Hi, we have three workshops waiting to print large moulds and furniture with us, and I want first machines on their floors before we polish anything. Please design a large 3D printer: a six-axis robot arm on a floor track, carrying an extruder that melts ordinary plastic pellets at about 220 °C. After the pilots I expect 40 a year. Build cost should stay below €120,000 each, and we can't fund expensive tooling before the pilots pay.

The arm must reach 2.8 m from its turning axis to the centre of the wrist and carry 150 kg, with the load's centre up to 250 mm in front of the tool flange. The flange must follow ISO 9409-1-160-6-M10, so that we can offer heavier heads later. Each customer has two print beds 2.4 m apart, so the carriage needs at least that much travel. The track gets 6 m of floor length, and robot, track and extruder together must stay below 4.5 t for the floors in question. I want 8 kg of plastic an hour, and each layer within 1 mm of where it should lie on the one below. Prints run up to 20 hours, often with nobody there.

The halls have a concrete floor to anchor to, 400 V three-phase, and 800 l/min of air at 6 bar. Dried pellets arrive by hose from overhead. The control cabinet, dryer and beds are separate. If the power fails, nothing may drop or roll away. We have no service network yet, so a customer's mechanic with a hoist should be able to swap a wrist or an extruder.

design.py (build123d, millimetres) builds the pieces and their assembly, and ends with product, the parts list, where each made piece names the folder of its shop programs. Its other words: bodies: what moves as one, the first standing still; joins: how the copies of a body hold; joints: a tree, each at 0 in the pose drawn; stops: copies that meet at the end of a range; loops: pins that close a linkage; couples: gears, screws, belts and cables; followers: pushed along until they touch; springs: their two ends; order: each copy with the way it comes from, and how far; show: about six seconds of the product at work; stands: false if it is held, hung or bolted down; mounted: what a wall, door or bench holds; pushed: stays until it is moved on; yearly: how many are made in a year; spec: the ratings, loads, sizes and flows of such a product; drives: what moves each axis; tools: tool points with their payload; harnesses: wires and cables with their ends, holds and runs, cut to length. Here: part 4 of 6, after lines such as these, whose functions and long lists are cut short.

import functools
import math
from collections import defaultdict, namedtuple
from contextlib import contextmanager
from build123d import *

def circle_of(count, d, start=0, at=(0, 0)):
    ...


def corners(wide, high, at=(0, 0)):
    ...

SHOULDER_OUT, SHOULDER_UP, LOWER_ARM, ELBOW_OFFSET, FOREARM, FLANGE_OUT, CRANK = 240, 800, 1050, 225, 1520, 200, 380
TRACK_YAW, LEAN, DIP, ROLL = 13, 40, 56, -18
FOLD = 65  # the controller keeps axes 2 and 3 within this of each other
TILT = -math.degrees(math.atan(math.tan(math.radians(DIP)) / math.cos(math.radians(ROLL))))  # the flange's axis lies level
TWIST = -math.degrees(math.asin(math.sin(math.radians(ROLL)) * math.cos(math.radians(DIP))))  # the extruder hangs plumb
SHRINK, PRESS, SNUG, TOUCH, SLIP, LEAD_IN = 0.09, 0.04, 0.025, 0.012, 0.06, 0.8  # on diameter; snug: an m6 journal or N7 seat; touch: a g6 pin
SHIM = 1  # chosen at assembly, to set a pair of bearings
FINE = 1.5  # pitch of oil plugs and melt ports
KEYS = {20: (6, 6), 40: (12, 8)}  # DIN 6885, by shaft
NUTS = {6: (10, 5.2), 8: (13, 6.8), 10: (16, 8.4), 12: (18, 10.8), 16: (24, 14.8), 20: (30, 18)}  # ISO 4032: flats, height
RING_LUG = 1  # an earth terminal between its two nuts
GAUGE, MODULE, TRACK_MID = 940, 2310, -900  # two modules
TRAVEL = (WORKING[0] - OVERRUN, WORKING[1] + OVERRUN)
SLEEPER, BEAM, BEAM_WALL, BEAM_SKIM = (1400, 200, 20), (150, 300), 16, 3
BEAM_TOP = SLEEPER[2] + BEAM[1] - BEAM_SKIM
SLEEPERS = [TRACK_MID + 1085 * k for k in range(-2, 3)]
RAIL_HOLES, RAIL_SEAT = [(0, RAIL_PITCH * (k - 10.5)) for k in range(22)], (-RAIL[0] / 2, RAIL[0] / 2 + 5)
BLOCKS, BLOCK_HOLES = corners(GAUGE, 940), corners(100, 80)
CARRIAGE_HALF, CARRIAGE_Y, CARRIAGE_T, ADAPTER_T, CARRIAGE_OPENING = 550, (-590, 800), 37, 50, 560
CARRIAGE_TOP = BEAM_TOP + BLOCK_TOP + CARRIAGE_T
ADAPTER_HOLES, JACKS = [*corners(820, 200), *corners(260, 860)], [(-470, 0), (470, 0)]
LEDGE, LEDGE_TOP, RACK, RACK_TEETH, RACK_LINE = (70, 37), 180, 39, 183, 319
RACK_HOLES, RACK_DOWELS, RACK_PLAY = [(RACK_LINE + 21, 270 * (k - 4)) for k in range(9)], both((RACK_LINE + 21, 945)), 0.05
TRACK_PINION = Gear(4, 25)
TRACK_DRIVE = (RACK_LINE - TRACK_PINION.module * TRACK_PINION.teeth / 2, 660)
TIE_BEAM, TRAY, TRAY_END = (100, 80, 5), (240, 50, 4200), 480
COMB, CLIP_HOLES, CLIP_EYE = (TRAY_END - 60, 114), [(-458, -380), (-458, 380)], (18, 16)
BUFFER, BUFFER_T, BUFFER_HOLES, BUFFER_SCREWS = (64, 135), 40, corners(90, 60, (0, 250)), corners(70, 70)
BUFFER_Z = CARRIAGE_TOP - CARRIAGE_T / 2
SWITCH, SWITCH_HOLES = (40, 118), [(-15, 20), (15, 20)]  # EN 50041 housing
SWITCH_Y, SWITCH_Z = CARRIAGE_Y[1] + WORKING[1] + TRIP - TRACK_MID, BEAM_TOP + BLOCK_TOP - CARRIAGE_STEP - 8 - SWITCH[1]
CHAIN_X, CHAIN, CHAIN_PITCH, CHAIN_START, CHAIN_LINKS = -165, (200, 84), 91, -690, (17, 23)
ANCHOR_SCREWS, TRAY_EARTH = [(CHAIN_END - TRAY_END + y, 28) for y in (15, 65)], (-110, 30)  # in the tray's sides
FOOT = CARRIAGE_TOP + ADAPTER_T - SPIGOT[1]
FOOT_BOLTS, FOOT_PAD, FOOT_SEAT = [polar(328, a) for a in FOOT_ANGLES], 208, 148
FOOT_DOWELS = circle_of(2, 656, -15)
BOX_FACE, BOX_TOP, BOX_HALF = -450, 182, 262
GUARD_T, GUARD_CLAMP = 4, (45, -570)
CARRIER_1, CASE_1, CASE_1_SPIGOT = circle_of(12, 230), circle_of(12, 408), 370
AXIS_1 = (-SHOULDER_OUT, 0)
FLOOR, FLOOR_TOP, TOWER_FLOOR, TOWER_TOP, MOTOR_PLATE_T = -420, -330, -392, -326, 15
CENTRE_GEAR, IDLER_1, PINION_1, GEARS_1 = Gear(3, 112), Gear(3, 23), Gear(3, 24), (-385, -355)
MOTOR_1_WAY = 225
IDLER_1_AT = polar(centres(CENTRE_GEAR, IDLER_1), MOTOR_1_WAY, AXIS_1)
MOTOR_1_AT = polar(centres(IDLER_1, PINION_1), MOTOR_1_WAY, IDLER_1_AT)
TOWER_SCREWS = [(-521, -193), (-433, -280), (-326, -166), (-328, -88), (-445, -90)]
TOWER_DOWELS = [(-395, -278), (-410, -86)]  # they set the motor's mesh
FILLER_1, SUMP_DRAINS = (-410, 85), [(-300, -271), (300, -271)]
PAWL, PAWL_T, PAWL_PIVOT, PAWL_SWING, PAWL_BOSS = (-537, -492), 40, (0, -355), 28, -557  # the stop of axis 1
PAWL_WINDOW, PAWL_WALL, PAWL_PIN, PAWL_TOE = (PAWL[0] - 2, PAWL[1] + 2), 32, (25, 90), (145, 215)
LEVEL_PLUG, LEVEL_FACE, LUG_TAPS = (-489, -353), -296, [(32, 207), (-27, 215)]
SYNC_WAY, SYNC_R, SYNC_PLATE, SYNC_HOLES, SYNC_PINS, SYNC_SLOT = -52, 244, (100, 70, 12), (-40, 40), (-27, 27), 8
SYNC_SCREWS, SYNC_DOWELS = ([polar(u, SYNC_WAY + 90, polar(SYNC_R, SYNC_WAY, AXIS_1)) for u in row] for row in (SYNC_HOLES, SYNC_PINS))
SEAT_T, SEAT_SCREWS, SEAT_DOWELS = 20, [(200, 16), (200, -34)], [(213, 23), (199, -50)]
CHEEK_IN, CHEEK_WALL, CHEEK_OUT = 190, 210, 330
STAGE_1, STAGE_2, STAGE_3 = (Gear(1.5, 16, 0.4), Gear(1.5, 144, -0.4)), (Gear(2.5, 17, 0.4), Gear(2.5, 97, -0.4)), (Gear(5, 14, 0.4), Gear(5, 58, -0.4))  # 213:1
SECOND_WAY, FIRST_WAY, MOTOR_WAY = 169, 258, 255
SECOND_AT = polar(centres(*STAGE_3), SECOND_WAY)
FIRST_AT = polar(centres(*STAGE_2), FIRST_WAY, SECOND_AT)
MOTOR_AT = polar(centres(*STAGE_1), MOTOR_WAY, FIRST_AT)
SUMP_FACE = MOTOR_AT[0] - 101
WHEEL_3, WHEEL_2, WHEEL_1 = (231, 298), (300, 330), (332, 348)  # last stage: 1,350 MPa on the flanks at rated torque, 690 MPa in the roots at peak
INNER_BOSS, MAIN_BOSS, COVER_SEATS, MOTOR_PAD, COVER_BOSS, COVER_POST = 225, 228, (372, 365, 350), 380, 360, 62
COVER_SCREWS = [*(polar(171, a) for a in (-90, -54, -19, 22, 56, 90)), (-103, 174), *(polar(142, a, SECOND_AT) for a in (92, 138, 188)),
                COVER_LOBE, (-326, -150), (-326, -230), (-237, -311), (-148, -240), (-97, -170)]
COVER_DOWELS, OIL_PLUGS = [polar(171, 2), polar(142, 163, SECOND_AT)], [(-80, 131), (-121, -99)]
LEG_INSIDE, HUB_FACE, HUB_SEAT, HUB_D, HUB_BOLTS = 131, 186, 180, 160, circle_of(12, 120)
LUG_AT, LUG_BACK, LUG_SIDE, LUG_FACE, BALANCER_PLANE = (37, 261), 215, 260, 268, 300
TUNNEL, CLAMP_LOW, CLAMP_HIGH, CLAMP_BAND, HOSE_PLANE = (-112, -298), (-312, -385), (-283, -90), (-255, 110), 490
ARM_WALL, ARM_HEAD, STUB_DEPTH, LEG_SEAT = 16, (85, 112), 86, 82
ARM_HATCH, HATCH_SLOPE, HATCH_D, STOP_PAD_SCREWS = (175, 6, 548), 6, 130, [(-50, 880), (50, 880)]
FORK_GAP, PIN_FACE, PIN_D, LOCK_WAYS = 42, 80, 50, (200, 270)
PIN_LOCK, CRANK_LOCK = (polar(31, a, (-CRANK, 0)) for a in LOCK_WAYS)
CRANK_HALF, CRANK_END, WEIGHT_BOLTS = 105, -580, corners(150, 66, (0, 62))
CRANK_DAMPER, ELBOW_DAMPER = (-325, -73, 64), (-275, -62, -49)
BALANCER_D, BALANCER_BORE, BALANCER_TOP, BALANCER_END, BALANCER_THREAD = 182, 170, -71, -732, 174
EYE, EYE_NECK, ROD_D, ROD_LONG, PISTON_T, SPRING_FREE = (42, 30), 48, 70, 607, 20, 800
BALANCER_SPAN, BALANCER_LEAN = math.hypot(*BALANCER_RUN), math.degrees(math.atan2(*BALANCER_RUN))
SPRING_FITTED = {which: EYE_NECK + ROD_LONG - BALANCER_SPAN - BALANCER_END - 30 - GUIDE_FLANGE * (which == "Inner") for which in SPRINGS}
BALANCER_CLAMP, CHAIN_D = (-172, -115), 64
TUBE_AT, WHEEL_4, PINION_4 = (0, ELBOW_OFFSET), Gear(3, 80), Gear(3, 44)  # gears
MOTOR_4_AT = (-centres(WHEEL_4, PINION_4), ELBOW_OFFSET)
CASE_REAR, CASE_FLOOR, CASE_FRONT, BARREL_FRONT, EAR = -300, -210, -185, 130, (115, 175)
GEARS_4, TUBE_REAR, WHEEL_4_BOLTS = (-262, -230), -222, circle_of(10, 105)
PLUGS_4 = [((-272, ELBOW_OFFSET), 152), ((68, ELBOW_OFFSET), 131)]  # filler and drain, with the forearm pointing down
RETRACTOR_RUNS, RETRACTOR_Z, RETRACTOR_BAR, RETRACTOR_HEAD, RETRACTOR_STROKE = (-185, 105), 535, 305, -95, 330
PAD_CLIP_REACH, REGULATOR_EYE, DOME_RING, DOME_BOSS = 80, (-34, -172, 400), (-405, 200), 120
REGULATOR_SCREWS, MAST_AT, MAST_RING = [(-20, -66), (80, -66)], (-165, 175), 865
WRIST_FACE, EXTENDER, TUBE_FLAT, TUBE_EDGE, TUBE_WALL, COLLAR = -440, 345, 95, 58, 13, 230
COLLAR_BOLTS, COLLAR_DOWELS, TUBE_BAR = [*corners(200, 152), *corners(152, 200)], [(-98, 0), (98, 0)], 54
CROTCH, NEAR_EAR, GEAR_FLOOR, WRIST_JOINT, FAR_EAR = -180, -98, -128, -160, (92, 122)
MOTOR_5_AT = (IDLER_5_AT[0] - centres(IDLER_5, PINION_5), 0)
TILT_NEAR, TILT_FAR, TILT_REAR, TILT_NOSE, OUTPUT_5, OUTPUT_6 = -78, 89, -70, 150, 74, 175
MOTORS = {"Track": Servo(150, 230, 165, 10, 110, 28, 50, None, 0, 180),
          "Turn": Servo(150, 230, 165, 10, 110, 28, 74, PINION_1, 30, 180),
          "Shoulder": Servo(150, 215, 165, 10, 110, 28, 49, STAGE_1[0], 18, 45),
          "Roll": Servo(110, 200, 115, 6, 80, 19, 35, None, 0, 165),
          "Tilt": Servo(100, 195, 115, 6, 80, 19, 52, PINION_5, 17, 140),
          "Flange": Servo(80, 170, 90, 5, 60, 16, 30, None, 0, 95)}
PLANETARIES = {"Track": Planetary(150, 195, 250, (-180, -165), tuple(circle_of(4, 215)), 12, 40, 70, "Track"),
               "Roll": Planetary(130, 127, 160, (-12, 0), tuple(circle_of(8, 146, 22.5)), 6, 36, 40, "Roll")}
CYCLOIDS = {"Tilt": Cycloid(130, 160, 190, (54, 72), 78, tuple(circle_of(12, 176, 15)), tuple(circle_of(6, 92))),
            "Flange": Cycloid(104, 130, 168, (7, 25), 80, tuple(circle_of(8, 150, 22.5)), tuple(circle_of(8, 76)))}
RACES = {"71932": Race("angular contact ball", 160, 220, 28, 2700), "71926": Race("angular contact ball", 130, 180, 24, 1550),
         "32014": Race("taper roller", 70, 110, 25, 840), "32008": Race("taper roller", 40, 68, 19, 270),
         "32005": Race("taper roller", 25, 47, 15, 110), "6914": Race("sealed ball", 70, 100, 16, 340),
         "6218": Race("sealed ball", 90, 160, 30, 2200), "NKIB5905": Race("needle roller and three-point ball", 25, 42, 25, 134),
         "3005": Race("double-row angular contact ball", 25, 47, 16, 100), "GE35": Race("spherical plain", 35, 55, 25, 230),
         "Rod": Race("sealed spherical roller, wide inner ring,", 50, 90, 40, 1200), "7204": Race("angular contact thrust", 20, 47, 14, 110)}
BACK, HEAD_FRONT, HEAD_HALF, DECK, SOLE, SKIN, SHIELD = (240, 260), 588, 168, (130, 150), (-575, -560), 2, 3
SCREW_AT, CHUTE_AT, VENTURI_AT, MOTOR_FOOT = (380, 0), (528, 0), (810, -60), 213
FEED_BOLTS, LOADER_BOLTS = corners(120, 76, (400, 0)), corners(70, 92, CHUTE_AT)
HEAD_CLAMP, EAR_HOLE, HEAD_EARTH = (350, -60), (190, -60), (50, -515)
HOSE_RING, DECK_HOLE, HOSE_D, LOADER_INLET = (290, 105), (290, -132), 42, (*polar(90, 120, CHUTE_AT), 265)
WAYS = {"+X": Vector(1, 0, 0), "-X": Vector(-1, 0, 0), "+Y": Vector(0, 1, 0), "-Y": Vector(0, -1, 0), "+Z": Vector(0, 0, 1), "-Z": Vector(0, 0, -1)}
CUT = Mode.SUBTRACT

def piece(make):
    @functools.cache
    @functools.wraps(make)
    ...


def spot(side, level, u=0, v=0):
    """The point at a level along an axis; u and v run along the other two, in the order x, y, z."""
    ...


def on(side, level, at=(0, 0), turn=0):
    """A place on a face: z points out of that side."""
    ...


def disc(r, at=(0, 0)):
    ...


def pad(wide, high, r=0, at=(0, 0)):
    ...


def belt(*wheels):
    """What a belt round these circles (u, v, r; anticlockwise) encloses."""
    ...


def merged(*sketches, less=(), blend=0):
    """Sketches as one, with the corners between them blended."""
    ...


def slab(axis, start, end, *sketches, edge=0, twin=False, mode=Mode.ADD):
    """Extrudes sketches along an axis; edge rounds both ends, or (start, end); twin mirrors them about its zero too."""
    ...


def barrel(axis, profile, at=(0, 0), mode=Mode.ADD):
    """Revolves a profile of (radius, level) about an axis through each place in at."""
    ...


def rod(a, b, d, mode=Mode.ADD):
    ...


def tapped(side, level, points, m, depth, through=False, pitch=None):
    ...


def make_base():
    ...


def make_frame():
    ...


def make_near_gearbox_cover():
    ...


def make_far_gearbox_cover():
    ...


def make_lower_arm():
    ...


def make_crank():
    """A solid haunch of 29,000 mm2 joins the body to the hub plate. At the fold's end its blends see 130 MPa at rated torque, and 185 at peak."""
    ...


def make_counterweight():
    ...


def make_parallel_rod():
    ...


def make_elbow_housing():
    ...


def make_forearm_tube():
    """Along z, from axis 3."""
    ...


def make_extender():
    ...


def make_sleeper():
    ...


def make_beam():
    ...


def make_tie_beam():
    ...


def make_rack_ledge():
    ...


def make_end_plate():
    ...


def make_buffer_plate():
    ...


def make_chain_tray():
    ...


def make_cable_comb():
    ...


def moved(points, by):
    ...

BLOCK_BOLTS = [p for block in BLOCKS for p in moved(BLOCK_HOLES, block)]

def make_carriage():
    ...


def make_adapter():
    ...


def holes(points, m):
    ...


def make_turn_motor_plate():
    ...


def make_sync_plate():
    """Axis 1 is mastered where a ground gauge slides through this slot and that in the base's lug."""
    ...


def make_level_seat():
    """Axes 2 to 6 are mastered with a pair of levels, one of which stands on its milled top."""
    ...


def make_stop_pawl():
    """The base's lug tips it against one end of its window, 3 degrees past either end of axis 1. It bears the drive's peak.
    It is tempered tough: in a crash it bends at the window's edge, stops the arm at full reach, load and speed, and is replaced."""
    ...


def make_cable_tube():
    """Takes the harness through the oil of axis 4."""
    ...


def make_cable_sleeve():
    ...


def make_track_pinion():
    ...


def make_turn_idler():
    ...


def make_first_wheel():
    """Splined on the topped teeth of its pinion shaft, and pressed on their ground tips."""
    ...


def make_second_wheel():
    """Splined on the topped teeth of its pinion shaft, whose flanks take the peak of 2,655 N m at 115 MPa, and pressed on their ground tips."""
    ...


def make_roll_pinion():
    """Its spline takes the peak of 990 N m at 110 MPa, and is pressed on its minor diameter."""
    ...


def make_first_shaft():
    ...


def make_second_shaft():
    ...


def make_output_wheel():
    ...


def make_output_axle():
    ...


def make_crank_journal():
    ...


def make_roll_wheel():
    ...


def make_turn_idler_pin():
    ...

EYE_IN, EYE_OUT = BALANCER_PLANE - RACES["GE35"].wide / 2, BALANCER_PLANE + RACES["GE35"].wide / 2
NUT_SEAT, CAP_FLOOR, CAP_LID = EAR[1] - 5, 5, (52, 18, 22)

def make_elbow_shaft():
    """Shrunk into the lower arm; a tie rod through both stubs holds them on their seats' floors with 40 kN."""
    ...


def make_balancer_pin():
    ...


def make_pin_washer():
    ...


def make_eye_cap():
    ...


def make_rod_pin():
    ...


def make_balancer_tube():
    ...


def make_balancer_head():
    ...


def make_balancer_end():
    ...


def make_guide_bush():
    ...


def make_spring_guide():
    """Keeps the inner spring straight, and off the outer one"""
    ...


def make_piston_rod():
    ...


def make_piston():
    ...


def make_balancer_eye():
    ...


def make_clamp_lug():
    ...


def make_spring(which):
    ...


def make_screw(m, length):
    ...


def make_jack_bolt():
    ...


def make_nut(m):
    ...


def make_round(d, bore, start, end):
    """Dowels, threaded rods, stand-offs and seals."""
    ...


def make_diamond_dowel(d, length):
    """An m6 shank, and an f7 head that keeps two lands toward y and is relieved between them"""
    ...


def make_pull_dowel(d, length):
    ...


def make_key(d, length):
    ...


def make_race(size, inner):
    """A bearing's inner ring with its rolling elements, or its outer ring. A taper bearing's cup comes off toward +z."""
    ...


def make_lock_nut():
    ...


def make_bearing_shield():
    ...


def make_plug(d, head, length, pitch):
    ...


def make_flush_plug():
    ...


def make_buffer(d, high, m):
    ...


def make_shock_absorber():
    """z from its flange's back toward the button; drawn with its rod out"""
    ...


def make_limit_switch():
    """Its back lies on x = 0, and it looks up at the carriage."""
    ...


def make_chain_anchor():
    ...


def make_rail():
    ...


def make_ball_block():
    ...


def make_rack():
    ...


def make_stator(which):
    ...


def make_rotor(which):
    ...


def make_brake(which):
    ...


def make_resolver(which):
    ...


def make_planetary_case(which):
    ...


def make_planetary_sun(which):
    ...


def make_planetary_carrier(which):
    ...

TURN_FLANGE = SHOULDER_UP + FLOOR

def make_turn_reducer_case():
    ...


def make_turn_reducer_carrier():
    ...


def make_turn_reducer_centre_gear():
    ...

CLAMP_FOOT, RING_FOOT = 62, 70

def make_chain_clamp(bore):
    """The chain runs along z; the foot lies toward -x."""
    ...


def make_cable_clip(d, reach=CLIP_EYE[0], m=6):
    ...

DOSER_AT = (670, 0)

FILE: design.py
@piece
def make_loader():
    """The receiver over the chute, with the colour doser's tube."""
    with BuildPart() as part:
        slab("Z", DECK[1], DECK[1] + 8, merged(pad(90, 110, 6, CHUTE_AT), less=holes(LOADER_BOLTS, 6)))
        barrel("Z", [(0, DECK[1]), (30, DECK[1]), (30, 185), (46, 215), (46, 315, 10), (0, 315)], CHUTE_AT)
        rod((CHUTE_AT[0], 0, 195), (800, 0, 330), 48)
        rod((770, 0, 315), (810, 0, 335), 70)
        slab("Z", 265, 350, disc(26, DOSER_AT))
        rod(LOADER_INLET, (*CHUTE_AT, LOADER_INLET[2]), 38)
        slab("Z", 335, 350, disc(20, DOSER_AT), mode=CUT)
        rod((810, 0, 335), (798, 0, 329), 38, CUT)
        barrel("Z", [(0, DECK[1]), (20, DECK[1]), (27, 187), (43, 217), (43, 310), (0, 310)], CHUTE_AT, CUT)
    return part.part


@piece
def make_doser_hopper():
    with BuildPart() as part:
        barrel("Z", [(0, 336), (20.05, 336), (20.05, 350), (32, 350), (36, 375), (56, 430, 40), (58, 520), (55, 520), (53, 431, 38), (30, 372), (0, 372)], DOSER_AT)
        slab("Y", -68, -55, pad(22, 70, 3, (DOSER_AT[0], 478)))
        rod((DOSER_AT[0] - 19, -63, 462), (DOSER_AT[0] + 19, -63, 462), 9)  # the latch's pivot, and the hinge
        slab("X", DOSER_AT[0] - 63, DOSER_AT[0] - 55, pad(20, 34, 3, (0, 462)))
        barrel("Z", corners(4, 4, (58, 518)), DOSER_AT)
    return part.part


@piece
def make_doser_motor():
    with BuildPart() as part:
        add(Plane((810, 0, 335), x_dir=(0, 1, 0), z_dir=(2, 0, 1)) * extrude(pad(62, 62, 8), 95, mode=Mode.PRIVATE))
        for start, thick in ((0, 8), (70, 25)):  # flange and encoder cap
            add(Plane((810, 0, 335), x_dir=(0, 1, 0), z_dir=(2, 0, 1)).offset(start) * extrude(pad(66, 66, 5), thick, mode=Mode.PRIVATE))
        rod((875, 0, 367), (853, 0, 411), 26)
        rod((812, 0, 336), (800, 0, 330), 38.1)
    return part.part


@piece
def make_venturi():
    with BuildPart() as part:
        barrel("Z", [(18, 35), (27, 35), (30, 60), (30, 165), (25, 170), (25, 185), (18, 185)], VENTURI_AT)
        slab("Z", 179, 185, pad(6, 44, 0, VENTURI_AT))  # carries the jet
        rod((VENTURI_AT[0] - 45, VENTURI_AT[1], 140), (VENTURI_AT[0] - 22, VENTURI_AT[1], 140), 22)
        tapped("-X", VENTURI_AT[0] - 45, [(VENTURI_AT[1], 140)], 10, 18)
    return part.part


@piece
def make_filter_head():
    with BuildPart() as part:
        slab("Z", -20, 35, merged(belt((*VENTURI_AT, 48), (VENTURI_AT[0] + 72, VENTURI_AT[1], 32)), less=[disc(18, VENTURI_AT)]), edge=6)
        slab("Y", VENTURI_AT[1] - 54, VENTURI_AT[1] - 30, pad(70, 12, 3, (VENTURI_AT[0], 18)))  # clamp lever
        barrel("Z", corners(8, 5, (48, -12)), VENTURI_AT)
    return part.part


@piece
def make_filter_sock():
    with BuildPart() as part:
        barrel("Z", [(0, -190), (27, -190, 4), (23, -110), (28, -45), (30, -40), (30, -20), (20, -20), (20, -186), (0, -186)], VENTURI_AT)
    return part.part


# ======== Where the links stand

TRACK = Rot(0, 0, TRACK_YAW)
BASE = TRACK * Pos(0, 0, FOOT)
SHOULDER = Pos(SHOULDER_OUT, 0, FOOT + SHOULDER_UP)
ARM, LEVER = SHOULDER * Rot(0, LEAN, 0), SHOULDER * Rot(0, DIP, 0)
ELBOW = ARM * Pos(0, 0, LOWER_ARM) * Rot(0, DIP - LEAN, 0)
LINK = LEVER * Pos(-CRANK, 0, 0) * Rot(0, LEAN - DIP, 0)
TUBE = ELBOW * Pos(0, 0, ELBOW_OFFSET) * Rot(ROLL, 0, 0)
WRIST = TUBE * Pos(FOREARM, 0, 0)
HAND = WRIST * Rot(0, TILT, 0)
TOOL = HAND * Rot(TWIST, 0, 0)
CYLINDERS = {s: Pos(ELBOW.position) * Pos(0, s * BALANCER_PLANE, 0) * Rot(0, BALANCER_LEAN, 0) for s in (-1, 1)}


def point(frame, *at):
    return [round(v, 3) for v in (frame * Pos(*at or (0, 0, 0))).position]


def way(frame, *along):
    return [round(v, 6) for v in ((frame * Pos(*along or (0, 0, 1))).position - frame.position).normalized()]


def meshed(gear, turn, other, toward):
    """How far the other gear, which lies that way, is turned to mesh."""
    return toward + 180 + gear.teeth / other.teeth * (toward - turn) + 180 / other.teeth


# ======== The parts list and the order of assembly

WHITE, BLACK, GREEN = "#e9e7e2 paint", "#1d1e20 paint", "#12803a paint"
IRON, MILD, ALLOY, C45, LIGHT, CAST_LIGHT, STAINLESS = "ductile iron", "mild steel S235", "alloy steel 42CrMo4", "steel C45", "aluminium 6061-T6", "aluminium A356", "stainless steel 304"
S355, GEAR_STEEL = "structural steel S355", "case-hardening steel 16MnCr5"
PIECES, MAKERS, PLACES, BODIES = {}, {}, defaultdict(list), defaultdict(list)
JOINS, JOINTS, COUPLES, LOOPS, COILS, STEPS = [], [], [], [], [], [[]]


def made(make, material, finish="steel", *which):
    name = " ".join([*which, make.__name__[5:].replace("_", " ")]).capitalize()
    PIECES[name], MAKERS[name] = {"folder": name.lower().replace(" ", "_"), "material": material, "finish": finish}, (make, which)
    return name


def bought(name, sold_as, make, *which, **more):
    PIECES[name], MAKERS[name] = {"bought": sold_as, **more}, (make, which)
    return name


def copy(name, body, place):
    PLACES[name].append(place)
    BODIES[body].append(f"{name}-{len(PLACES[name])}")
    return BODIES[body][-1]


def step(copies, comes_from, travel):
    STEPS[-1].append({"put": copies, "from": comes_from, "travel": travel} if STEPS[-1] else {"put": copies})
    return copies


def fit(name, body, place, comes_from=None, travel=150, **joins):
    """One copy in a step of its own; it comes along its z unless told otherwise."""
    new, = step([copy(name, body, place)], comes_from or way(place), travel)
    JOINS.extend([new, other, how] for how, others in joins.items() for other in ([others] if isinstance(others, str) else others))
    return new


def screws(body, frame, side, level, points, m, length, round_about=None, sunk_by=0):
    """Class 12.9, torqued and set with thread locker. round_about: a centre from whose outside they are brought in, where a flange stands behind them."""
    name = bought(f"Screw M{m}x{length}", f"ISO4762 M{m}x{length}", make_screw, m, length)
    if not round_about:
        return step([copy(name, body, frame * on(side, level, p)) for p in points], way(frame, *WAYS[side]), length + 10)
    for p in points:
        moves = WAYS[side] * (length + sunk_by + 3), (spot(side, 0, *p) - spot(side, 0, *round_about)).normalized() * 120
        STEPS[-1].append({"put": [copy(name, body, frame * on(side, level, p))], "path": [[v * move.length for v in way(frame, *move)] for move in moves]})


def dowels(body, frame, side, level, points, seat, name="Dowel", d=10, length=20, proud=10):
    bought(name, f"ISO2338 {d}x{length}", make_round, d + TOUCH, 0, 0, length)
    JOINS.extend([pin, seat, "press"] for pin in step([copy(name, body, frame * on(side, level, p) * Pos(0, 0, proud - length)) for p in points], way(frame, *WAYS[side]), length + 10))


def nut(m):
    return bought(f"Nut M{m}", f"ISO4032 M{m}", make_nut, m)


EARTHS = {}


def earth_nuts(name, body, place):
    """The first nut holds the stud, on bare metal; the second clamps the terminal on the first."""
    EARTHS[name] = fit(nut(6), body, place, travel=30), place * Pos(0, 0, NUTS[6][1])
    fit(nut(6), body, place * Pos(0, 0, NUTS[6][1] + RING_LUG), travel=30)


def stud(body, place, m, length, proud=0, engaged=0, travel=40):
    """A threaded rod of class 8.8, by its outer end. One nut locks it where it stands proud, another what is engaged on its end."""
    fit(bought(f"Stud M{m}x{length}", f"ROD M{m}x{length}", make_round, m, 0, -length, 0), body, place, travel=travel)
    if proud:
        fit(nut(m), body, place * Pos(0, 0, -proud), travel=proud + 10)
    if engaged:
        fit(nut(m), body, place * Pos(0, 0, -engaged - NUTS[m][1]), travel=60)


def key(body, place, d, start, end, shaft):
    wide, high = KEYS[d]
    name = bought(f"Key {wide}x{end - start}", f"parallel key DIN 6885 A {wide}x{high}x{end - start}", make_key, d, end - start, material=C45)
    return fit(name, body, place * Pos(0, 0, start), way(place, 1, 0, 0), 20, press=shaft)


def ring_of(size, ring):
    race = RACES[size]
    sold_as = f"{race.kind} bearing {size * size[-1].isdigit()} {race.bore}x{race.outer}x{race.wide}"
    return bought(f"Bearing {size} {ring}", sold_as, make_race, size, ring == "inner", material="bearing steel 100Cr6", grams=race.grams / 2)


def bearing(size, place, inner_body, outer_body, shaft, seat, back=False):
    """No shaft or seat: that ring slides, and is set by a nut, washer, hub or shim. A taper bearing goes in cup first."""
    lies = place * on("-Z", RACES[size].wide) if RACES[size].kind == "taper roller" else place
    inner, outer = step([copy(ring_of(size, ring), body, lies) for ring, body in (("inner", inner_body), ("outer", outer_body))], way(place, 0, 0, -1 if back else 1), 200)
    JOINS.extend([ring, other, "press"] for ring, other in ((inner, shaft), (outer, seat)) if other)


def shim(bore, outer, body, place):
    fit(bought(f"Shim {bore}x{outer}", f"shim ring set {bore}x{outer}, 0.5 to 1.5 thick", make_round, outer - 0.2, bore + 0.2, 0, SHIM, material=C45, finish="steel"), body, place)


def seal(bore, outer, body, place, seat, wide=10):
    name = bought(f"Seal {bore}x{outer}", f"radial lip seal {bore}x{outer}x{wide} NBR", make_round, outer + 0.3, bore - SLIP, 0, wide, material="rubber NBR", finish="black rubber")
    fit(name, body, place, press=seat)


def oil_plug():
    return bought("Oil plug", "screw plug DIN 908 M20x1.5 with sealing ring", make_plug, 20, 25, 14, FINE, material=MILD, finish="zinc steel")


def flush_plug():
    return bought("Flush plug", "taper screw plug DIN 906 M20x1.5", make_flush_plug, material=MILD, finish=WHITE)


def blanking_plugs(name, d, head, length, finish, body, frame, side, level, points, seat):
    bought(name, f"blanking plug {d}", make_plug, d, head, length, 0, material="PA6", finish=finish)
    JOINS.extend([plug, seat, "press"] for plug in step([copy(name, body, frame * on(side, level, p)) for p in points], way(frame, *WAYS[side]), 20))


def retainer(body, place):
    """Clamps a bearing's inner ring on its pin."""
    fit(bought("Retaining washer", "extra large washer ISO 7094, 9 x 28 x 3", make_round, 28, 9, 0, 3, material=MILD, finish="zinc steel"), body, place)
    screws(body, place, "+Z", 3, [(0, 0)], 8, 16)


@contextmanager
def aside(name, comes_from, travel):
    STEPS.append([])
    yield
    steps = STEPS.pop()
    STEPS[-1].append({"group": name, "steps": steps})
    step(["@" + name], comes_from, travel)


def hinge(name, on_body, body, place, **more):
    JOINTS.append({"name": name, "type": "hinge", "on": on_body, "moves": body, "at": point(place), "axis": way(place), **more})


def geared(body, on_body, place, drive, ratio, between, **more):
    """A shaft on a hinge of its own, which follows another joint."""
    hinge(body, on_body, body, place)
    COUPLES.append({"follows": body, "drive": drive, "ratio": ratio, "between": between, **more})


MOTOR_DATA = {"Track": ("4.5 kW 22 N m", 21), "Turn": ("4.5 kW 22 N m", 22), "Shoulder": ("5.5 kW 28 N m", 23), "Roll": ("2 kW 8 N m", 9), "Tilt": ("1.8 kW 7 N m", 8), "Flange": ("1 kW 3.5 N m", 4)}  # rating, kg


def servo(which, body, rotor_body, place, turn, screw_length):
    """place: the flange, with the shaft along z and the sockets toward x."""
    motor, (rating, kg) = MOTORS[which], MOTOR_DATA[which]
    sold_as = f"AC servo motor 400 V {rating}, with 24 V spring brake and resolver" + (f", pinion m{motor.pinion.module} z{motor.pinion.teeth}" if motor.pinion else "")
    parts = (("stator", make_stator, 0.62, BLACK if which == "Track" else WHITE), ("rotor", make_rotor, 0.25, "steel"), ("brake", make_brake, 0.1, "blackened steel"), ("resolver", make_resolver, 0.03, "copper"))
    copies = step([copy(bought(f"{which} motor {part}", sold_as, make, which, finish=finish, grams=round(1000 * kg * share)), *((rotor_body, place * Rot(0, 0, turn)) if part == "rotor" else (body, place)))
                   for part, make, share, finish in parts], way(place, 0, 0, -1), 120)
    screws(body, place, "-Z", -12, circle_of(4, motor.circle, 45), motor.screw, screw_length)
    return copies[1]


def reducer(which, sold_as, kg, place, comes_from, parts):
    """parts: name, maker, body and turn of the case, the output and the input."""
    return step([copy(bought(f"{which} reducer {part}", sold_as, make, *[which] * (which != "Turn"), finish=WHITE if part == "case" and which in ("Turn", "Roll") else "steel", grams=round(1000 * kg * share)), body, place * Rot(0, 0, turn))
                 for (part, make, body, turn), share in zip(parts, (0.72, 0.22, 0.06) if which in PLANETARIES else (0.36, 0.44, 0.2) if which == "Turn" else (0.52, 0.45, 0.03))], comes_from, 300)

def chain_clamp(body, place, name="Chain clamp"):
    sold_as, bore = {"Hose clamp": ("split clamp for two hoses", 2 * HOSE_D), "Hose ring": ("gliding ring for two hoses", 2 * HOSE_D + 10),
                     "Chain guide": ("gliding feed-through for round energy chain", CHAIN_D + 10)}.get(name, ("split clamp for round energy chain", CHAIN_D))
    return fit(bought(name, f"{sold_as}, bore {bore}, with steel thread insert", make_chain_clamp, bore, material="PA6", finish=WHITE if name == "Frame clamp" else "black plastic"), body, place, way(place, 1, 0, 0), 40)


def clamp_place(frame, at, foot, along):
    return frame * Plane(at, x_dir=-Vector(foot), z_dir=along).location


UP, DOWN, PAID_OUT = [0, 0, 1], [0, 0, -1], {"retractor": RETRACTOR_STROKE}
CLAMPS = {"foot": clamp_place(BASE, (*GUARD_CLAMP, BOX_TOP + GUARD_T + CLAMP_FOOT), (0, 0, -1), (-0.8, 0.6, 0)),
          "low": clamp_place(SHOULDER, spot("Y", -HOSE_PLANE, *CLAMP_LOW), (0, 1, 0), (1, 0, 0.2)),
          "high": clamp_place(SHOULDER, spot("Y", -HOSE_PLANE, *CLAMP_HIGH), (0, 1, 0), (-1, 0, -0.1)),
          "band": clamp_place(SHOULDER, spot("Y", -HOSE_PLANE, *CLAMP_BAND), (0, 1, 0), (1, 0, -0.2)),
          "arm": clamp_place(CYLINDERS[-1], spot("Y", -6 - CLAMP_FOOT, *BALANCER_CLAMP), (0, 1, 0), (-0.1, 0, 1)),
          "in": clamp_place(ELBOW, (RETRACTOR_BAR, RETRACTOR_RUNS[0], RETRACTOR_Z), (0, 0, -1), (-1, 0, 0)),
          "out": clamp_place(ELBOW, (RETRACTOR_BAR, RETRACTOR_RUNS[1], RETRACTOR_Z), (0, 0, -1), (1, 0, 0)),
          "head": clamp_place(TOOL, (BACK[0] - CLAMP_FOOT, *HEAD_CLAMP), (1, 0, 0), (0, 0, 1)),
          "shield": clamp_place(TOOL, spot("Y", HEAD_HALF + SHIELD + RING_FOOT, *HOSE_RING), (0, -1, 0), (1, 0, 1.3)),
          "dome": clamp_place(ELBOW, spot("Y", DOME_BOSS + RING_FOOT, *DOME_RING), (0, -1, 0), (0.35, 0, 1)),
          "mast": clamp_place(ELBOW, (*MAST_AT, MAST_RING), (0, 0, -1), (1, 0.15, 0))}


def build_track():
    ends, halves = (TRACK_MID - MODULE, TRACK_MID + MODULE), (TRACK_MID - MODULE / 2, TRACK_MID + MODULE / 2)
    sleepers = step([copy(made(make_sleeper, MILD, BLACK), "stand", TRACK * Pos(0, y, 0)) for y in SLEEPERS], UP, 50)
    ties = [fit(made(make_tie_beam, MILD, BLACK), "stand", TRACK * Pos(0, y, SLEEPER[2] + TIE_BEAM[1] / 2), weld=under) for y, under in zip(SLEEPERS, sleepers)]
    for x in (-GAUGE / 2, GAUGE / 2):  # MAG fillet welds
        for y, end, side, under in zip(halves, ends, ("-Y", "+Y"), (sleepers[:3], sleepers[2:])):
            beam = fit(made(make_beam, MILD, BLACK), "stand", TRACK * Pos(x, y, SLEEPER[2] + BEAM[1] / 2), weld=under)
            fit(made(make_end_plate, MILD, BLACK), "stand", TRACK * on(side, end, (x, 0), 180 * (side == "+Y")), weld=beam)
            if x > 0:
                fit(made(make_rack_ledge, MILD, BLACK), "stand", TRACK * Pos(0, y, 0), way(TRACK, -1, 0, 0), weld=beam)
    for k, under in enumerate((ties[2:4], ties[:2])):
        fit(made(make_chain_tray, MILD, BLACK), "stand", TRACK * Pos(CHAIN_X, TRAY_END - k * TRAY[2] / 2, SLEEPER[2] + TIE_BEAM[1]), weld=under)
    fit(made(make_cable_comb, MILD, BLACK), "stand", TRACK * Pos(0, COMB[0], COMB[1] - 4), weld="Chain tray-1")
    screws("stand", TRAY_HEAD, "+X", 3 - TRAY[0] / 2, [TRAY_EARTH], 6, 20)  # the stand's earth stud
    earth_nuts("stand", "stand", TRAY_HEAD * on("-X", -TRAY[0] / 2, TRAY_EARTH))
    for s, side in ((-1, "-X"), (1, "+X")):
        fit(bought("Chain anchor", "steel end bracket for energy chain 84 high", make_chain_anchor, material=MILD, finish="zinc steel"), "stand", TRAY_HEAD * Pos(s * ((TRAY[0] + CHAIN[0]) / 4 - 1.35), 0, 0))
        screws("stand", TRAY_HEAD, side, s * TRAY[0] / 2, ANCHOR_SCREWS, 6, 16)
    guide = f"profile rail guide size 45, {2 * MODULE} long, with two flanged ball blocks"
    for x in (-GAUGE / 2, GAUGE / 2):
        fit(bought("Rail", guide, make_rail, material="bearing steel 100Cr6", finish="steel"), "stand", TRACK * Pos(x, TRACK_MID, BEAM_TOP))
        screws("stand", TRACK, "+Z", BEAM_TOP + 21, [p for y in halves for p in moved(RAIL_HOLES, (x, y))], 12, 35)
    for x, y in sorted(BLOCKS, key=lambda p: p[1]):
        fit(bought("Ball block", guide, make_ball_block, finish="steel", grams=2800), "carriage", TRACK * Pos(x, y, BEAM_TOP), way(TRACK, 0, 1, 0), ends[1] - y + 150)
    fit(bought("Rack", "ground rack, module 4, 39 x 39", make_rack, material=C45, finish="blackened steel"), "stand", TRACK * Pos(0, TRACK_MID, LEDGE_TOP), travel=300)
    screws("stand", TRACK, "+Z", LEDGE_TOP + 28, [p for y in halves for p in moved(RACK_HOLES, (0, y))], 10, 45)
    # The rack is pushed over in its screw holes until the pinion has RACK_PLAY all along, and is then reamed and dowelled.
    dowels("stand", TRACK, "+Z", LEDGE_TOP, [p for y in halves for p in moved(RACK_DOWELS, (0, y))], "Rack-1", "Rack dowel", 10, 60, RACK)
    for place in SWITCHES:
        fit(bought("Limit switch", "inductive safety limit switch 40 x 40 x 118, 24 V, two channels, range 15", make_limit_switch, finish="#d8b020 plastic", grams=250), "stand", place, way(TRACK, 1, 0, 0), 40)
        screws("stand", place, "+X", SWITCH[0], SWITCH_HOLES, 5, 50)
    # 2,870 kg at 1.3 m/s and the drive's 11 kN over the stroke bring 3.5 kJ to a pair of buffers: 22 kN on each, and 83 MPa in its plate.
    for end, side in zip(ends, ("-Y", "+Y")):
        for x in (-GAUGE / 2, GAUGE / 2):
            place = TRACK * on(side, end, (x, 0), 180 * (side == "+Y")) * Pos(0, 0, 20)
            with aside(f"end stop {len(PLACES['Buffer']) + 1}", way(place), 200):
                fit(made(make_buffer_plate, MILD, BLACK), "stand", place)
                fit(bought("Buffer", "hydraulic shock absorber M64, stroke 100, 3.7 kJ, with square flange", make_shock_absorber, finish="blackened steel", grams=4400), "stand", place * on("-Z", 0, (0, BUFFER_Z)), travel=200)
                screws("stand", place, "+Z", BUFFER_T, moved(BUFFER_SCREWS, (0, BUFFER_Z)), 10, 55)
            screws("stand", place, "+Z", BUFFER_T, BUFFER_HOLES, 16, 60)

    plate = TRACK * Pos(0, 0, CARRIAGE_TOP - CARRIAGE_T)
    fit(made(make_carriage, MILD, BLACK), "carriage", plate)
    screws("carriage", plate, "+Z", CARRIAGE_T - 13, BLOCK_BOLTS, 12, 40)
    JOINTS.append({"name": "track", "type": "slide", "on": "stand", "moves": "carriage", "at": point(TRACK, GAUGE / 2, 0, BEAM_TOP + 25), "axis": way(TRACK, 0, 1, 0), "range": TRAVEL})
    unit, radius = PLANETARIES["Track"], TRACK_PINION.module * TRACK_PINION.teeth / 2
    drive = TRACK * on("-Z", CARRIAGE_TOP + unit.flange[1], TRACK_DRIVE)
    turn = math.degrees((TRACK_DRIVE[1] - TRACK_MID) / radius)
    with aside("track drive", UP, 400):
        _, carrier, sun = reducer("Track", "planetary gearbox 10:1, 600 N m", 20, drive, UP, [("case", make_planetary_case, "carriage", 0), ("carrier", make_planetary_carrier, "track pinion", turn), ("sun", make_planetary_sun, "track rotor", 0)])
        pinion = fit(made(make_track_pinion, GEAR_STEEL), "track pinion", drive * Pos(0, 0, unit.reach - RACK + 1) * Rot(0, 0, turn), press=carrier)
    screws("carriage", drive, "-Z", unit.flange[0], unit.holes, 12, 40)
    JOINS.append([servo("Track", "carriage", "track rotor", TRACK_MOTOR, 0, 30), sun, "press"])  # the gearbox's own clamping hub
    geared("track pinion", "carriage", drive, "track", math.degrees(1 / radius), [pinion, "Rack-1"])
    geared("track rotor", "carriage", drive, "track pinion", 10, [sun, carrier], unit=True)
    fit(made(make_adapter, MILD, "#34373b paint"), "carriage", TRACK * Pos(0, 0, CARRIAGE_TOP))
    screws("carriage", TRACK, "+Z", CARRIAGE_TOP + ADAPTER_T - 21, ADAPTER_HOLES, 20, 60)
    dowels("carriage", TRACK, "+Z", CARRIAGE_TOP + ADAPTER_T, FOOT_DOWELS, "Adapter-1", "Foot dowel", 16, 40, 12)
    step([copy(bought("Cable clip", "cushioned P-clip 17", make_cable_clip, 17, material=MILD, finish="zinc steel"), "carriage", place) for place in CLIPS], UP, 30)
    screws("carriage", TRACK, "+Z", CARRIAGE_TOP + 2, CLIP_HOLES, 6, 12)
    for at in JACKS:
        with aside(f"levelling bolt {JACKS.index(at) + 1}", UP, 100):
            fit(bought("Jack bolt", "ISO4017 M20x140", make_jack_bolt, finish="blackened steel"), "carriage", TRACK * Pos(*at, CARRIAGE_TOP + 140))
            fit(nut(20), "carriage", TRACK * Pos(*at, CARRIAGE_TOP + ADAPTER_T), DOWN)


CLIPS = [TRACK * Pos(*at, CARRIAGE_TOP) for at in CLIP_HOLES]
SWITCHES = [TRACK * Pos((BEAM[0] - GAUGE) / 2, TRACK_MID + s * SWITCH_Y, SWITCH_Z) for s in (-1, 1)]
TRAY_HEAD = TRACK * Pos(CHAIN_X, TRAY_END, SLEEPER[2] + TIE_BEAM[1])
TRACK_MOTOR = TRACK * on("-Z", CARRIAGE_TOP + PLANETARIES["Track"].flange[1] + PLANETARIES["Track"].length, TRACK_DRIVE, 180)
TURN_MOTOR = SHOULDER * on("-Z", TOWER_TOP + MOTOR_PLATE_T, MOTOR_1_AT, 90)
SHOULDER_MOTORS = {s: SHOULDER * on(side, s * MOTOR_PAD, MOTOR_AT) for s, side in ((-1, "+Y"), (1, "-Y"))}
ROLL_DRIVE = ELBOW * on("-X", CASE_FLOOR + PLANETARIES["Roll"].flange[0], MOTOR_4_AT)
ROLL_MOTOR = ROLL_DRIVE * Pos(0, 0, -PLANETARIES["Roll"].length) * Rot(0, 0, 180)
TILT_MOTOR = WRIST * on("-Y", GEAR_FLOOR, MOTOR_5_AT, 180)
FLANGE_MOTOR = HAND * on("+X", OUTPUT_6 - CYCLOIDS["Flange"].high)
TURN_RATIO, ROLL_RATIO, TILT_RATIO, FLANGE_RATIO = 35.6, 70, 81, 141


def press_into_frame():
    """These go in while the bare frame lies on the press, so that no force passes the main bearing of axis 1."""
    fit(made(make_cable_sleeve, C45), "frame", SHOULDER * Pos(*AXIS_1, FLOOR_TOP), travel=250, press="Frame-1")
    fit(made(make_turn_idler_pin, ALLOY), "frame", SHOULDER * Pos(*IDLER_1_AT, GEARS_1[0] - 7), press="Frame-1")
    dowels("frame", SHOULDER, "+Z", TOWER_TOP, TOWER_DOWELS, "Frame-1", "Tower dowel", 8, 24, 12)
    for s, side in ((-1, "-Y"), (1, "+Y")):
        for size, centre in (("32008", SECOND_AT), ("32005", FIRST_AT)):
            fit(ring_of(size, "outer"), "frame", SHOULDER * on(side, s * INNER_BOSS, centre) * on("-Z", 0), [0, s, 0], press="Frame-1")
        dowels("frame", SHOULDER, side, s * CHEEK_OUT, COVER_DOWELS, "Frame-1")
        fit(made(make_balancer_pin, ALLOY), "frame", SHOULDER * on(side, 0, LUG_AT), press="Frame-1")


def build_turn():
    """Axis 1: a hollow cycloid reducer with its own main bearing; the motor rides on the frame."""
    idler_turn = meshed(CENTRE_GEAR, 0, IDLER_1, MOTOR_1_WAY)
    with aside("foot", UP, 300):
        fit(made(make_frame, IRON, WHITE), "frame", SHOULDER)
        press_into_frame()
        with aside("turn reducer", DOWN, 300):
            case, _, centre = reducer("Turn", "hollow cycloidal reducer 35.6:1, 3100 N m, with main bearing, seals and centre gear", 92, Pos(0, 0, FOOT), DOWN,
                                      [("case", make_turn_reducer_case, "frame", 0), ("carrier", make_turn_reducer_carrier, "carriage", TRACK_YAW), ("centre gear", make_turn_reducer_centre_gear, "centre gear", 0)])
            seal(100, 120, "centre gear", SHOULDER * Pos(*AXIS_1, GEARS_1[1] - 12), centre, 12)
        screws("frame", Pos(0, 0, FOOT), "-Z", TURN_FLANGE - 40, CASE_1, 12, 60)
        dowels("frame", SHOULDER, "-Z", FLOOR, SYNC_DOWELS, "Frame-1", "Sync dowel", 5, 16, 8)
        fit(made(make_sync_plate, MILD, WHITE), "frame", SHOULDER * Pos(*AXIS_1, FLOOR) * Rot(0, 0, SYNC_WAY) * on("+X", SYNC_R), DOWN)
        screws("frame", SHOULDER, "-Z", FLOOR - SYNC_PLATE[1], SYNC_SCREWS, 5, 80)
        dowels("frame", SHOULDER, "+Y", CHEEK_OUT, SEAT_DOWELS, "Frame-1", "Small dowel", 6, 24, 12)
        fit(made(make_level_seat, MILD, WHITE), "frame", SHOULDER * on("-Y", CHEEK_OUT + SEAT_T), [0, 1, 0], 40)
        screws("frame", SHOULDER, "+Y", CHEEK_OUT + SEAT_T, SEAT_SCREWS, 8, 35)
        fit(made(make_stop_pawl, ALLOY, WHITE), "stop pawl", SHOULDER, DOWN)
        washer = bought("Pawl washer", "thrust washer 25 x 42 x 1.5", make_round, 42, PAWL_PIN[0] + 0.2, 0, 1.5, material="phosphor bronze", finish="bronze")
        step([copy(washer, "frame", SHOULDER * on(side, level, PAWL_PIVOT)) for side, level in zip(("+X", "-X"), PAWL_WINDOW)], UP, 50)
        fit(bought("Pawl pin", "hardened dowel pin with pulling thread, ISO 8735 25 x 90", make_pull_dowel, *PAWL_PIN, material="bearing steel 100Cr6", finish="steel"),
            "frame", SHOULDER * on("-X", PAWL_BOSS + 81, PAWL_PIVOT), travel=100, press="Frame-1")
        fit(made(make_base, IRON, WHITE), "carriage", BASE, DOWN)
        screws("carriage", BASE, "-Z", 270, CARRIER_1, 16, 50)
    screws("carriage", BASE, "+Z", FOOT_SEAT, FOOT_BOLTS, 20, 140, (0, 0), FOOT_PAD - FOOT_SEAT)
    place = SHOULDER * Pos(*IDLER_1_AT, GEARS_1[0])
    with aside("turn idler", UP, 150):
        idler = fit(made(make_turn_idler, GEAR_STEEL), "turn idler", place * Rot(0, 0, idler_turn))
        bearing("NKIB5905", place, "frame", "turn idler", None, idler, back=True)
    retainer("frame", place * Pos(0, 0, RACES["NKIB5905"].wide))
    fit(oil_plug(), "frame", SHOULDER * on("-Z", FLOOR + 9.5, MOTOR_1_AT), travel=30)
    fit(oil_plug(), "frame", SHOULDER * on("+Z", TOWER_TOP, FILLER_1), travel=30)
    fit(oil_plug(), "frame", SHOULDER * on("-Y", LEVEL_FACE, LEVEL_PLUG), travel=30)
    step([copy(flush_plug(), "frame", SHOULDER * on("-X", SUMP_FACE, p)) for p in SUMP_DRAINS], [-1, 0, 0], 30)
    fit(made(make_turn_motor_plate, MILD, WHITE), "frame", SHOULDER * Pos(0, 0, TOWER_TOP), travel=60)
    screws("frame", SHOULDER, "+Z", TOWER_TOP + MOTOR_PLATE_T, TOWER_SCREWS, 8, 30)
    rotor = servo("Turn", "frame", "turn rotor", TURN_MOTOR, -90 - meshed(IDLER_1, idler_turn, PINION_1, MOTOR_1_WAY), 25)
    hinge("axis 1", "carriage", "frame", Pos(0, 0, FOOT + 350), range=[-180, 180])
    hinge("stop pawl", "frame", "stop pawl", SHOULDER * on("+X", sum(PAWL) / 2, PAWL_PIVOT), range=[-PAWL_SWING, PAWL_SWING])
    geared("centre gear", "frame", Pos(0, 0, FOOT + TURN_FLANGE), "axis 1", -TURN_RATIO, [centre, case], unit=True)
    geared("turn idler", "frame", place, "centre gear", -CENTRE_GEAR.teeth / IDLER_1.teeth, [idler, centre])
    geared("turn rotor", "frame", TURN_MOTOR, "turn idler", IDLER_1.teeth / PINION_1.teeth, [rotor, idler])


def build_shoulder():
    """Axis 2 is driven from the far cheek and axis 3 from the near one, each by three spur stages."""
    for s, side in ((-1, "-Y"), (1, "+Y")):
        seal(HUB_D, 200, "frame", SHOULDER * on(side, s * CHEEK_IN), "Frame-1")
    with aside("lower arm and crank", UP, 600):
        arm = fit(made(make_lower_arm, IRON, WHITE), "lower arm", ARM)
        screws("lower arm", ARM, "+X", 134, STOP_PAD_SCREWS, 8, 10)  # they keep the threads for an optional stop clean
        bearing("6218", SHOULDER * on("-Y", -LEG_SEAT), "crank", "lower arm", "Crank journal-1", arm)
        with aside("crank", [0, -1, 0], 300):
            crank = fit(made(make_crank, IRON, WHITE), "crank", LEVER)
            fit(made(make_crank_journal, ALLOY), "crank", SHOULDER * on("-Y", 0), [0, 1, 0], press=crank)
    # Each reaches the ends of its range only with the other following within FOLD; their ranges are listed singly
    hinge("axis 2", "frame", "lower arm", SHOULDER * on("+Y", MAIN_BOSS), range=[-70 - LEAN, 85 - LEAN], after={"axis 3": 8 - DIP})
    hinge("axis 3", "frame", "crank", SHOULDER * on("+Y", -MAIN_BOSS), range=[-28 - DIP, 110 - DIP])
    for n, (s, side, body, joint, angle, cover) in enumerate(((-1, "-Y", "crank", "axis 3", DIP, make_near_gearbox_cover), (1, "+Y", "lower arm", "axis 2", LEAN, make_far_gearbox_cover)), 1):
        at = lambda level, centre=(0, 0), turn=0: SHOULDER * on(side, s * level, centre, turn)
        second, first, rotor, lid = f"{joint} second shaft", f"{joint} first shaft", f"{joint} rotor", made(cover, IRON, WHITE)
        second_turn = meshed(STAGE_3[1], s * angle, STAGE_3[0], -s * SECOND_WAY)
        first_turn = meshed(STAGE_2[1], second_turn, STAGE_2[0], -s * FIRST_WAY)
        with aside(f"{joint} output wheel", [0, s, 0], 200):  # it lies on its face while the bearing is pressed on by its inner ring
            output = fit(made(make_output_wheel, GEAR_STEEL), body, at(0, turn=s * angle))
            bearing("71932", at(MAIN_BOSS - 28), body, "frame", output, None, back=True)
        screws(body, at(0, turn=s * angle), "+Z", WHEEL_3[1] - 17, HUB_BOLTS, 16, 130)
        axle = fit(made(make_output_axle, ALLOY), body, at(0), press=output)
        seats = list(zip(("32014", "32008", "32005"), COVER_SEATS, ((0, 0), SECOND_AT, FIRST_AT)))
        for name, shaft_maker, wheel_maker, turn, seat, (size, level, centre) in ((second, make_second_shaft, make_second_wheel, second_turn, WHEEL_2, seats[1]),
                                                                                  (first, make_first_shaft, make_first_wheel, first_turn, WHEEL_1, seats[2])):
            with aside(name, [0, s, 0], 250):  # its wheel and both cones are pressed on at the bench
                shaft = fit(made(shaft_maker, GEAR_STEEL), name, at(0, centre, turn))
                fit(made(wheel_maker, GEAR_STEEL), name, at(seat[0], centre, turn), press=shaft)
                for place in (at(level, centre), at(INNER_BOSS, centre) * on("-Z", 0)):
                    fit(ring_of(size, "inner"), name, place, press=shaft)
        past = (spot("Y", 0, *FIRST_AT) - spot("Y", 0, *SECOND_AT)).normalized() * 3  # the first shaft's cone passes the second wheel a little aside
        STEPS[-1][-1] = {"put": ["@" + first], "path": [[0, s * 40, 0], list(past), [0, s * 210, 0]]}
        fit(ring_of("32014", "inner"), body, at(COVER_SEATS[0]), press=axle)
        with aside(f"{joint} cover", [0, s, 0], 150):  # it lies on its back while the cups are pressed in on their shims
            shell = fit(lid, "frame", at(CHEEK_OUT))  # covers and motor faces on oil are bedded in liquid gasket
            for size, level, centre in seats:
                shim(RACES[size].outer - 10, RACES[size].outer, "frame", at(level + RACES[size].wide, centre) * on("-Z", SHIM))
                fit(ring_of(size, "outer"), "frame", at(level, centre), [0, -s, 0], press=shell)
        screws("frame", SHOULDER, side, s * COVER_BOSS, COVER_SCREWS, 10, 50)
        step([copy(oil_plug(), "frame", at(CHEEK_OUT + 54, p)) for p in OIL_PLUGS], [0, s, 0], 40)
        pinion = servo("Shoulder", "frame", rotor, SHOULDER_MOTORS[s], -meshed(STAGE_1[1], first_turn, STAGE_1[0], -s * MOTOR_WAY), 25)
        geared(second, "frame", at(WHEEL_3[0], SECOND_AT), joint, -s * STAGE_3[1].teeth / STAGE_3[0].teeth, [f"Second shaft-{n}", output])
        geared(first, "frame", at(WHEEL_2[0], FIRST_AT), second, -STAGE_2[1].teeth / STAGE_2[0].teeth, [f"First shaft-{n}", f"Second wheel-{n}"])
        geared(rotor, "frame", at(MOTOR_PAD, MOTOR_AT), first, -STAGE_1[1].teeth / STAGE_1[0].teeth, [pinion, f"First wheel-{n}"])

def build_upper_arm():
    """Axis 4, the elbow's bearings, the parallel rod and the counterweight."""
    along = lambda level: TUBE * on("+X", level)
    unit, turn = PLANETARIES["Roll"], -meshed(WHEEL_4, ROLL, PINION_4, 180)
    with aside("upper arm", way(ELBOW), 400):
        housing = fit(made(make_elbow_housing, IRON, WHITE), "upper arm", ELBOW)
        bearing("71932", along(88), "forearm", "upper arm", "Forearm tube-1", housing)
        seal(180, 220, "upper arm", along(BARREL_FRONT - 13), housing, 13)
        fit(made(make_forearm_tube, IRON, WHITE), "forearm", along(0), travel=450)
        bearing("71926", along(CASE_FLOOR + 6), "forearm", "upper arm", None, housing, back=True)
        shim(130, 148, "forearm", TUBE * on("-X", CASE_FLOOR + 6))
        _, carrier, sun = reducer("Roll", f"planetary gearbox {ROLL_RATIO}:1, 500 N m, output splined to ISO 14 8x36x42", 9, ROLL_DRIVE, way(ROLL_DRIVE), [("case", make_planetary_case, "upper arm", 0), ("carrier", make_planetary_carrier, "roll pinion", turn), ("sun", make_planetary_sun, "roll rotor", 0)])
        screws("upper arm", ROLL_DRIVE, "+Z", 0, unit.holes, 6, 25)
        wheel_4 = fit(made(make_roll_wheel, GEAR_STEEL), "forearm", along(0), way(ELBOW, -1, 0, 0))
        screws("forearm", along(0), "-Z", GEARS_4[0], WHEEL_4_BOLTS, 10, 60)
        fit(made(make_cable_tube, ALLOY), "forearm", along(0), way(ELBOW, -1, 0, 0), press=wheel_4)
        step([copy(oil_plug(), "upper arm", ELBOW * on("+Y", top, at)) for at, top in PLUGS_4], [0, 1, 0], 30)
        pinion = fit(made(make_roll_pinion, GEAR_STEEL), "roll pinion", ELBOW * on("-X", GEARS_4[1], MOTOR_4_AT, turn), press=carrier)
        JOINS.append([servo("Roll", "upper arm", "roll rotor", ROLL_MOTOR, 0, 25), sun, "press"])  # the gearbox's own clamping hub
    for s, side in ((-1, "-Y"), (1, "+Y")):
        fit(made(make_elbow_shaft, ALLOY), "lower arm", ELBOW * on(side, 0), travel=200, press="Lower arm-1")
        seal(70, 100, "upper arm", ELBOW * on(side, s * (EAR[0] + 5)), housing)
        bearing("32014", ELBOW * on(side, s * (EAR[1] - 30)), "lower arm", "upper arm", None, housing)
        fit(bought("Bearing shield", "steel sealing ring for bearing 32014", make_bearing_shield, material=MILD, finish="zinc steel"), "lower arm", ELBOW * on(side, s * NUT_SEAT), travel=200)
        fit(bought("Lock nut", "self-locking slotted nut GUK M65x2", make_lock_nut, material=C45, finish="steel"), "lower arm", ELBOW * on(side, s * (NUT_SEAT + 0.5)), travel=200)
    hinge("elbow", "lower arm", "upper arm", ELBOW * on("+Y", 0), range=[LEAN - DIP - FOLD, LEAN - DIP + FOLD])
    hinge("axis 4", "upper arm", "forearm", along(100), range=[-300 - ROLL, 300 - ROLL], after=PAID_OUT)
    geared("roll pinion", "upper arm", ROLL_DRIVE, "axis 4", WHEEL_4.teeth / PINION_4.teeth, [pinion, wheel_4])
    geared("roll rotor", "upper arm", ROLL_MOTOR, "roll pinion", ROLL_RATIO, [sun, carrier], unit=True)
    with aside("parallel rod", way(ARM, -0.35, 0, 1), 0):
        link = fit(made(make_parallel_rod, IRON, WHITE), "rod", LINK)
        for n, (z, body) in enumerate(((0, "crank"), (LOWER_ARM, "upper arm")), 1):
            bearing("Rod", LINK * on("-Y", RACES["Rod"].wide / 2, (0, z)), body, "rod", f"Rod pin-{n}", link)
    STEPS[-1][-1] = {"put": ["@parallel rod"], "turn": {"at": point(LINK), "axis": [0, 1, 0], "angle": -25}, "from": way(LEVER, -0.65, 0, 0.75), "travel": 400}
    for frame, body, turn, lock in ((LEVER, "crank", LOCK_WAYS[1] - LOCK_WAYS[0], CRANK_LOCK), (ELBOW, "upper arm", 0, PIN_LOCK)):
        fit(made(make_rod_pin, ALLOY, WHITE), body, frame * on("-Y", 0, (-CRANK, 0), turn), travel=220)
        screws(body, frame, "-Y", -PIN_FACE - 6, [lock], 6, 16)
    hinge("rod", "crank", "rod", LINK * on("+Y", 0), range=[DIP - LEAN - FOLD, DIP - LEAN + FOLD])
    LOOPS.append({"between": ["rod", "upper arm"], "at": point(ELBOW, -CRANK, 0, 0), "axis": [0, 1, 0]})
    for name, high, body, place in (("Crank", 30, "crank", LEVER * Pos(*CRANK_DAMPER)), ("Elbow", 12, "upper arm", ELBOW * on("-Z", ELBOW_DAMPER[2], ELBOW_DAMPER[:2]))):  # they meet the lower arm just past the fold's limits
        fit(bought(f"{name} damper", f"polyurethane buffer 36 x {high}, M8", make_buffer, 36, high, 8, material="TPU", finish=WHITE), body, place, travel=30)
    fit(made(make_counterweight, "cast steel", WHITE), "crank", LEVER, way(LEVER, -1, 0, 0))
    screws("crank", LEVER, "-X", CRANK_END - 82, WEIGHT_BOLTS, 20, 120)


def build_balancers():
    for n, (s, side, name) in enumerate(((-1, "-Y", "near"), (1, "+Y", "far")), 1):
        top, can, plunger = CYLINDERS[s], f"{name} balancer", f"{name} balancer rod"
        low, seat = top * Pos(0, 0, -BALANCER_SPAN), top * Pos(0, 0, BALANCER_END + 30)
        with aside(can, [0, s, 0], 200):  # a press closes the springs until the piston is screwed on; the end then bears on the eye, and the can is screwed on unloaded
            bar = fit(made(make_piston_rod, S355, "chrome"), plunger, low)
            lower = fit(made(make_balancer_eye, S355, WHITE), plunger, low * on(side, 0, turn=180 * (s > 0)), way(low, 0, 0, -1), weld=bar)
            with aside(f"{can} end", way(top), 750):
                end = fit(made(make_balancer_end, S355, WHITE), can, top)
                fit(made(make_guide_bush, "phosphor bronze", "bronze"), can, top, press=end)
            for which in ("Inner", "Outer"):
                COILS.append({"copy": fit(made(make_spring, "spring steel", "blackened steel", which), can, seat, travel=650), "from": [can, point(seat)], "to": [plunger, point(seat, 0, 0, SPRING_FITTED[which])]})
            fit(made(make_spring_guide, "acetal (POM)", "white plastic"), plunger, low * Pos(0, 0, EYE_NECK + ROD_LONG), travel=300)
            fit(made(make_piston, IRON), plunger, low * Pos(0, 0, EYE_NECK + ROD_LONG))
            screws(plunger, low, "+Z", EYE_NECK + ROD_LONG + PISTON_T, [(0, 0)], 20, 50)
            with aside(f"{can} can", way(top), 750):
                tube = fit(made(make_balancer_tube, S355, WHITE), can, top)
                head = fit(made(make_balancer_head, S355, WHITE), can, top, weld=tube)
                upper = fit(made(make_balancer_eye, S355, WHITE), can, top * on(side, 0, turn=180 * (s < 0)), way(top), weld=head)
                if s < 0:
                    fit(made(make_clamp_lug, MILD, WHITE), can, top * on("-Y", 14), way(top, -1, 0, 0), weld=tube)
            bearing("GE35", SHOULDER * on(side, s * EYE_IN, LUG_AT), "frame", plunger, f"Balancer pin-{n}", lower)
            bearing("GE35", ELBOW * on(side, s * EYE_IN), "lower arm", can, f"Elbow shaft-{n}", upper)
        for body, place in (("frame", SHOULDER * on(side, s * EYE_OUT, LUG_AT)), ("lower arm", ELBOW * on(side, s * EYE_OUT))):
            fit(made(make_eye_cap, C45, WHITE), body, place)
        screws("frame", SHOULDER, side, s * (EYE_OUT + CAP_FLOOR), [LUG_AT], 12, 120)  # through cap, pin and lug
        behind = SHOULDER * on(side, s * LUG_BACK, LUG_AT) * on("-Z", 0)
        fit(made(make_pin_washer, S355, WHITE), "frame", behind, travel=20)
        fit(nut(12), "frame", behind * Pos(0, 0, 6), travel=13)
        hinge(can, "lower arm", can, top * on("+Y", 0), range=[-26, 8])
        JOINTS.append({"name": plunger, "type": "slide", "on": can, "moves": plunger, "at": point(seat), "axis": way(top, 0, 0, -1), "range": [-54, 200]})
        LOOPS.append({"between": [plunger, "frame"], "at": point(low), "axis": [0, 1, 0]})
    stud("lower arm", ELBOW * on("-Y", -330), 12, 660, travel=700)  # the elbow's tie rod
    for s, side in ((-1, "-Y"), (1, "+Y")):
        fit(nut(12), "lower arm", ELBOW * on(side, s * (EYE_OUT + CAP_FLOOR)), travel=40)
    for n, (place, body) in enumerate(zip(PLACES["Eye cap"], ("frame", "lower arm") * 2), 1):
        fit(bought("Eye lid", "rubber-coated end cover 52 x 4", make_round, CAP_LID[0] + 0.3, 0, *CAP_LID[1:], material="rubber NBR", finish=WHITE), body, place, travel=20, press=f"Eye cap-{n}")


TUBE_END = WRIST * on("+X", WRIST_FACE - EXTENDER)


def build_extender():
    dowels("forearm", TUBE_END, "+Z", 0, COLLAR_DOWELS[:1], "Forearm tube-1")
    fit(bought("Diamond dowel", "hardened diamond locating pin 10 x 20, shank m6, head f7", make_diamond_dowel, 10, 20, material="bearing steel 100Cr6", finish="steel"),
        "forearm", TUBE_END * Pos(*COLLAR_DOWELS[1], -10), travel=30, press="Forearm tube-1")  # its lands stand across the line through both dowels
    fit(made(make_extender, IRON, WHITE), "forearm", TUBE_END)
    screws("forearm", TUBE_END, "-Z", -24, COLLAR_BOLTS, 12, 45, (0, 0))
    dowels("forearm", TUBE_END, "+Z", EXTENDER, COLLAR_DOWELS, "Extender-1")
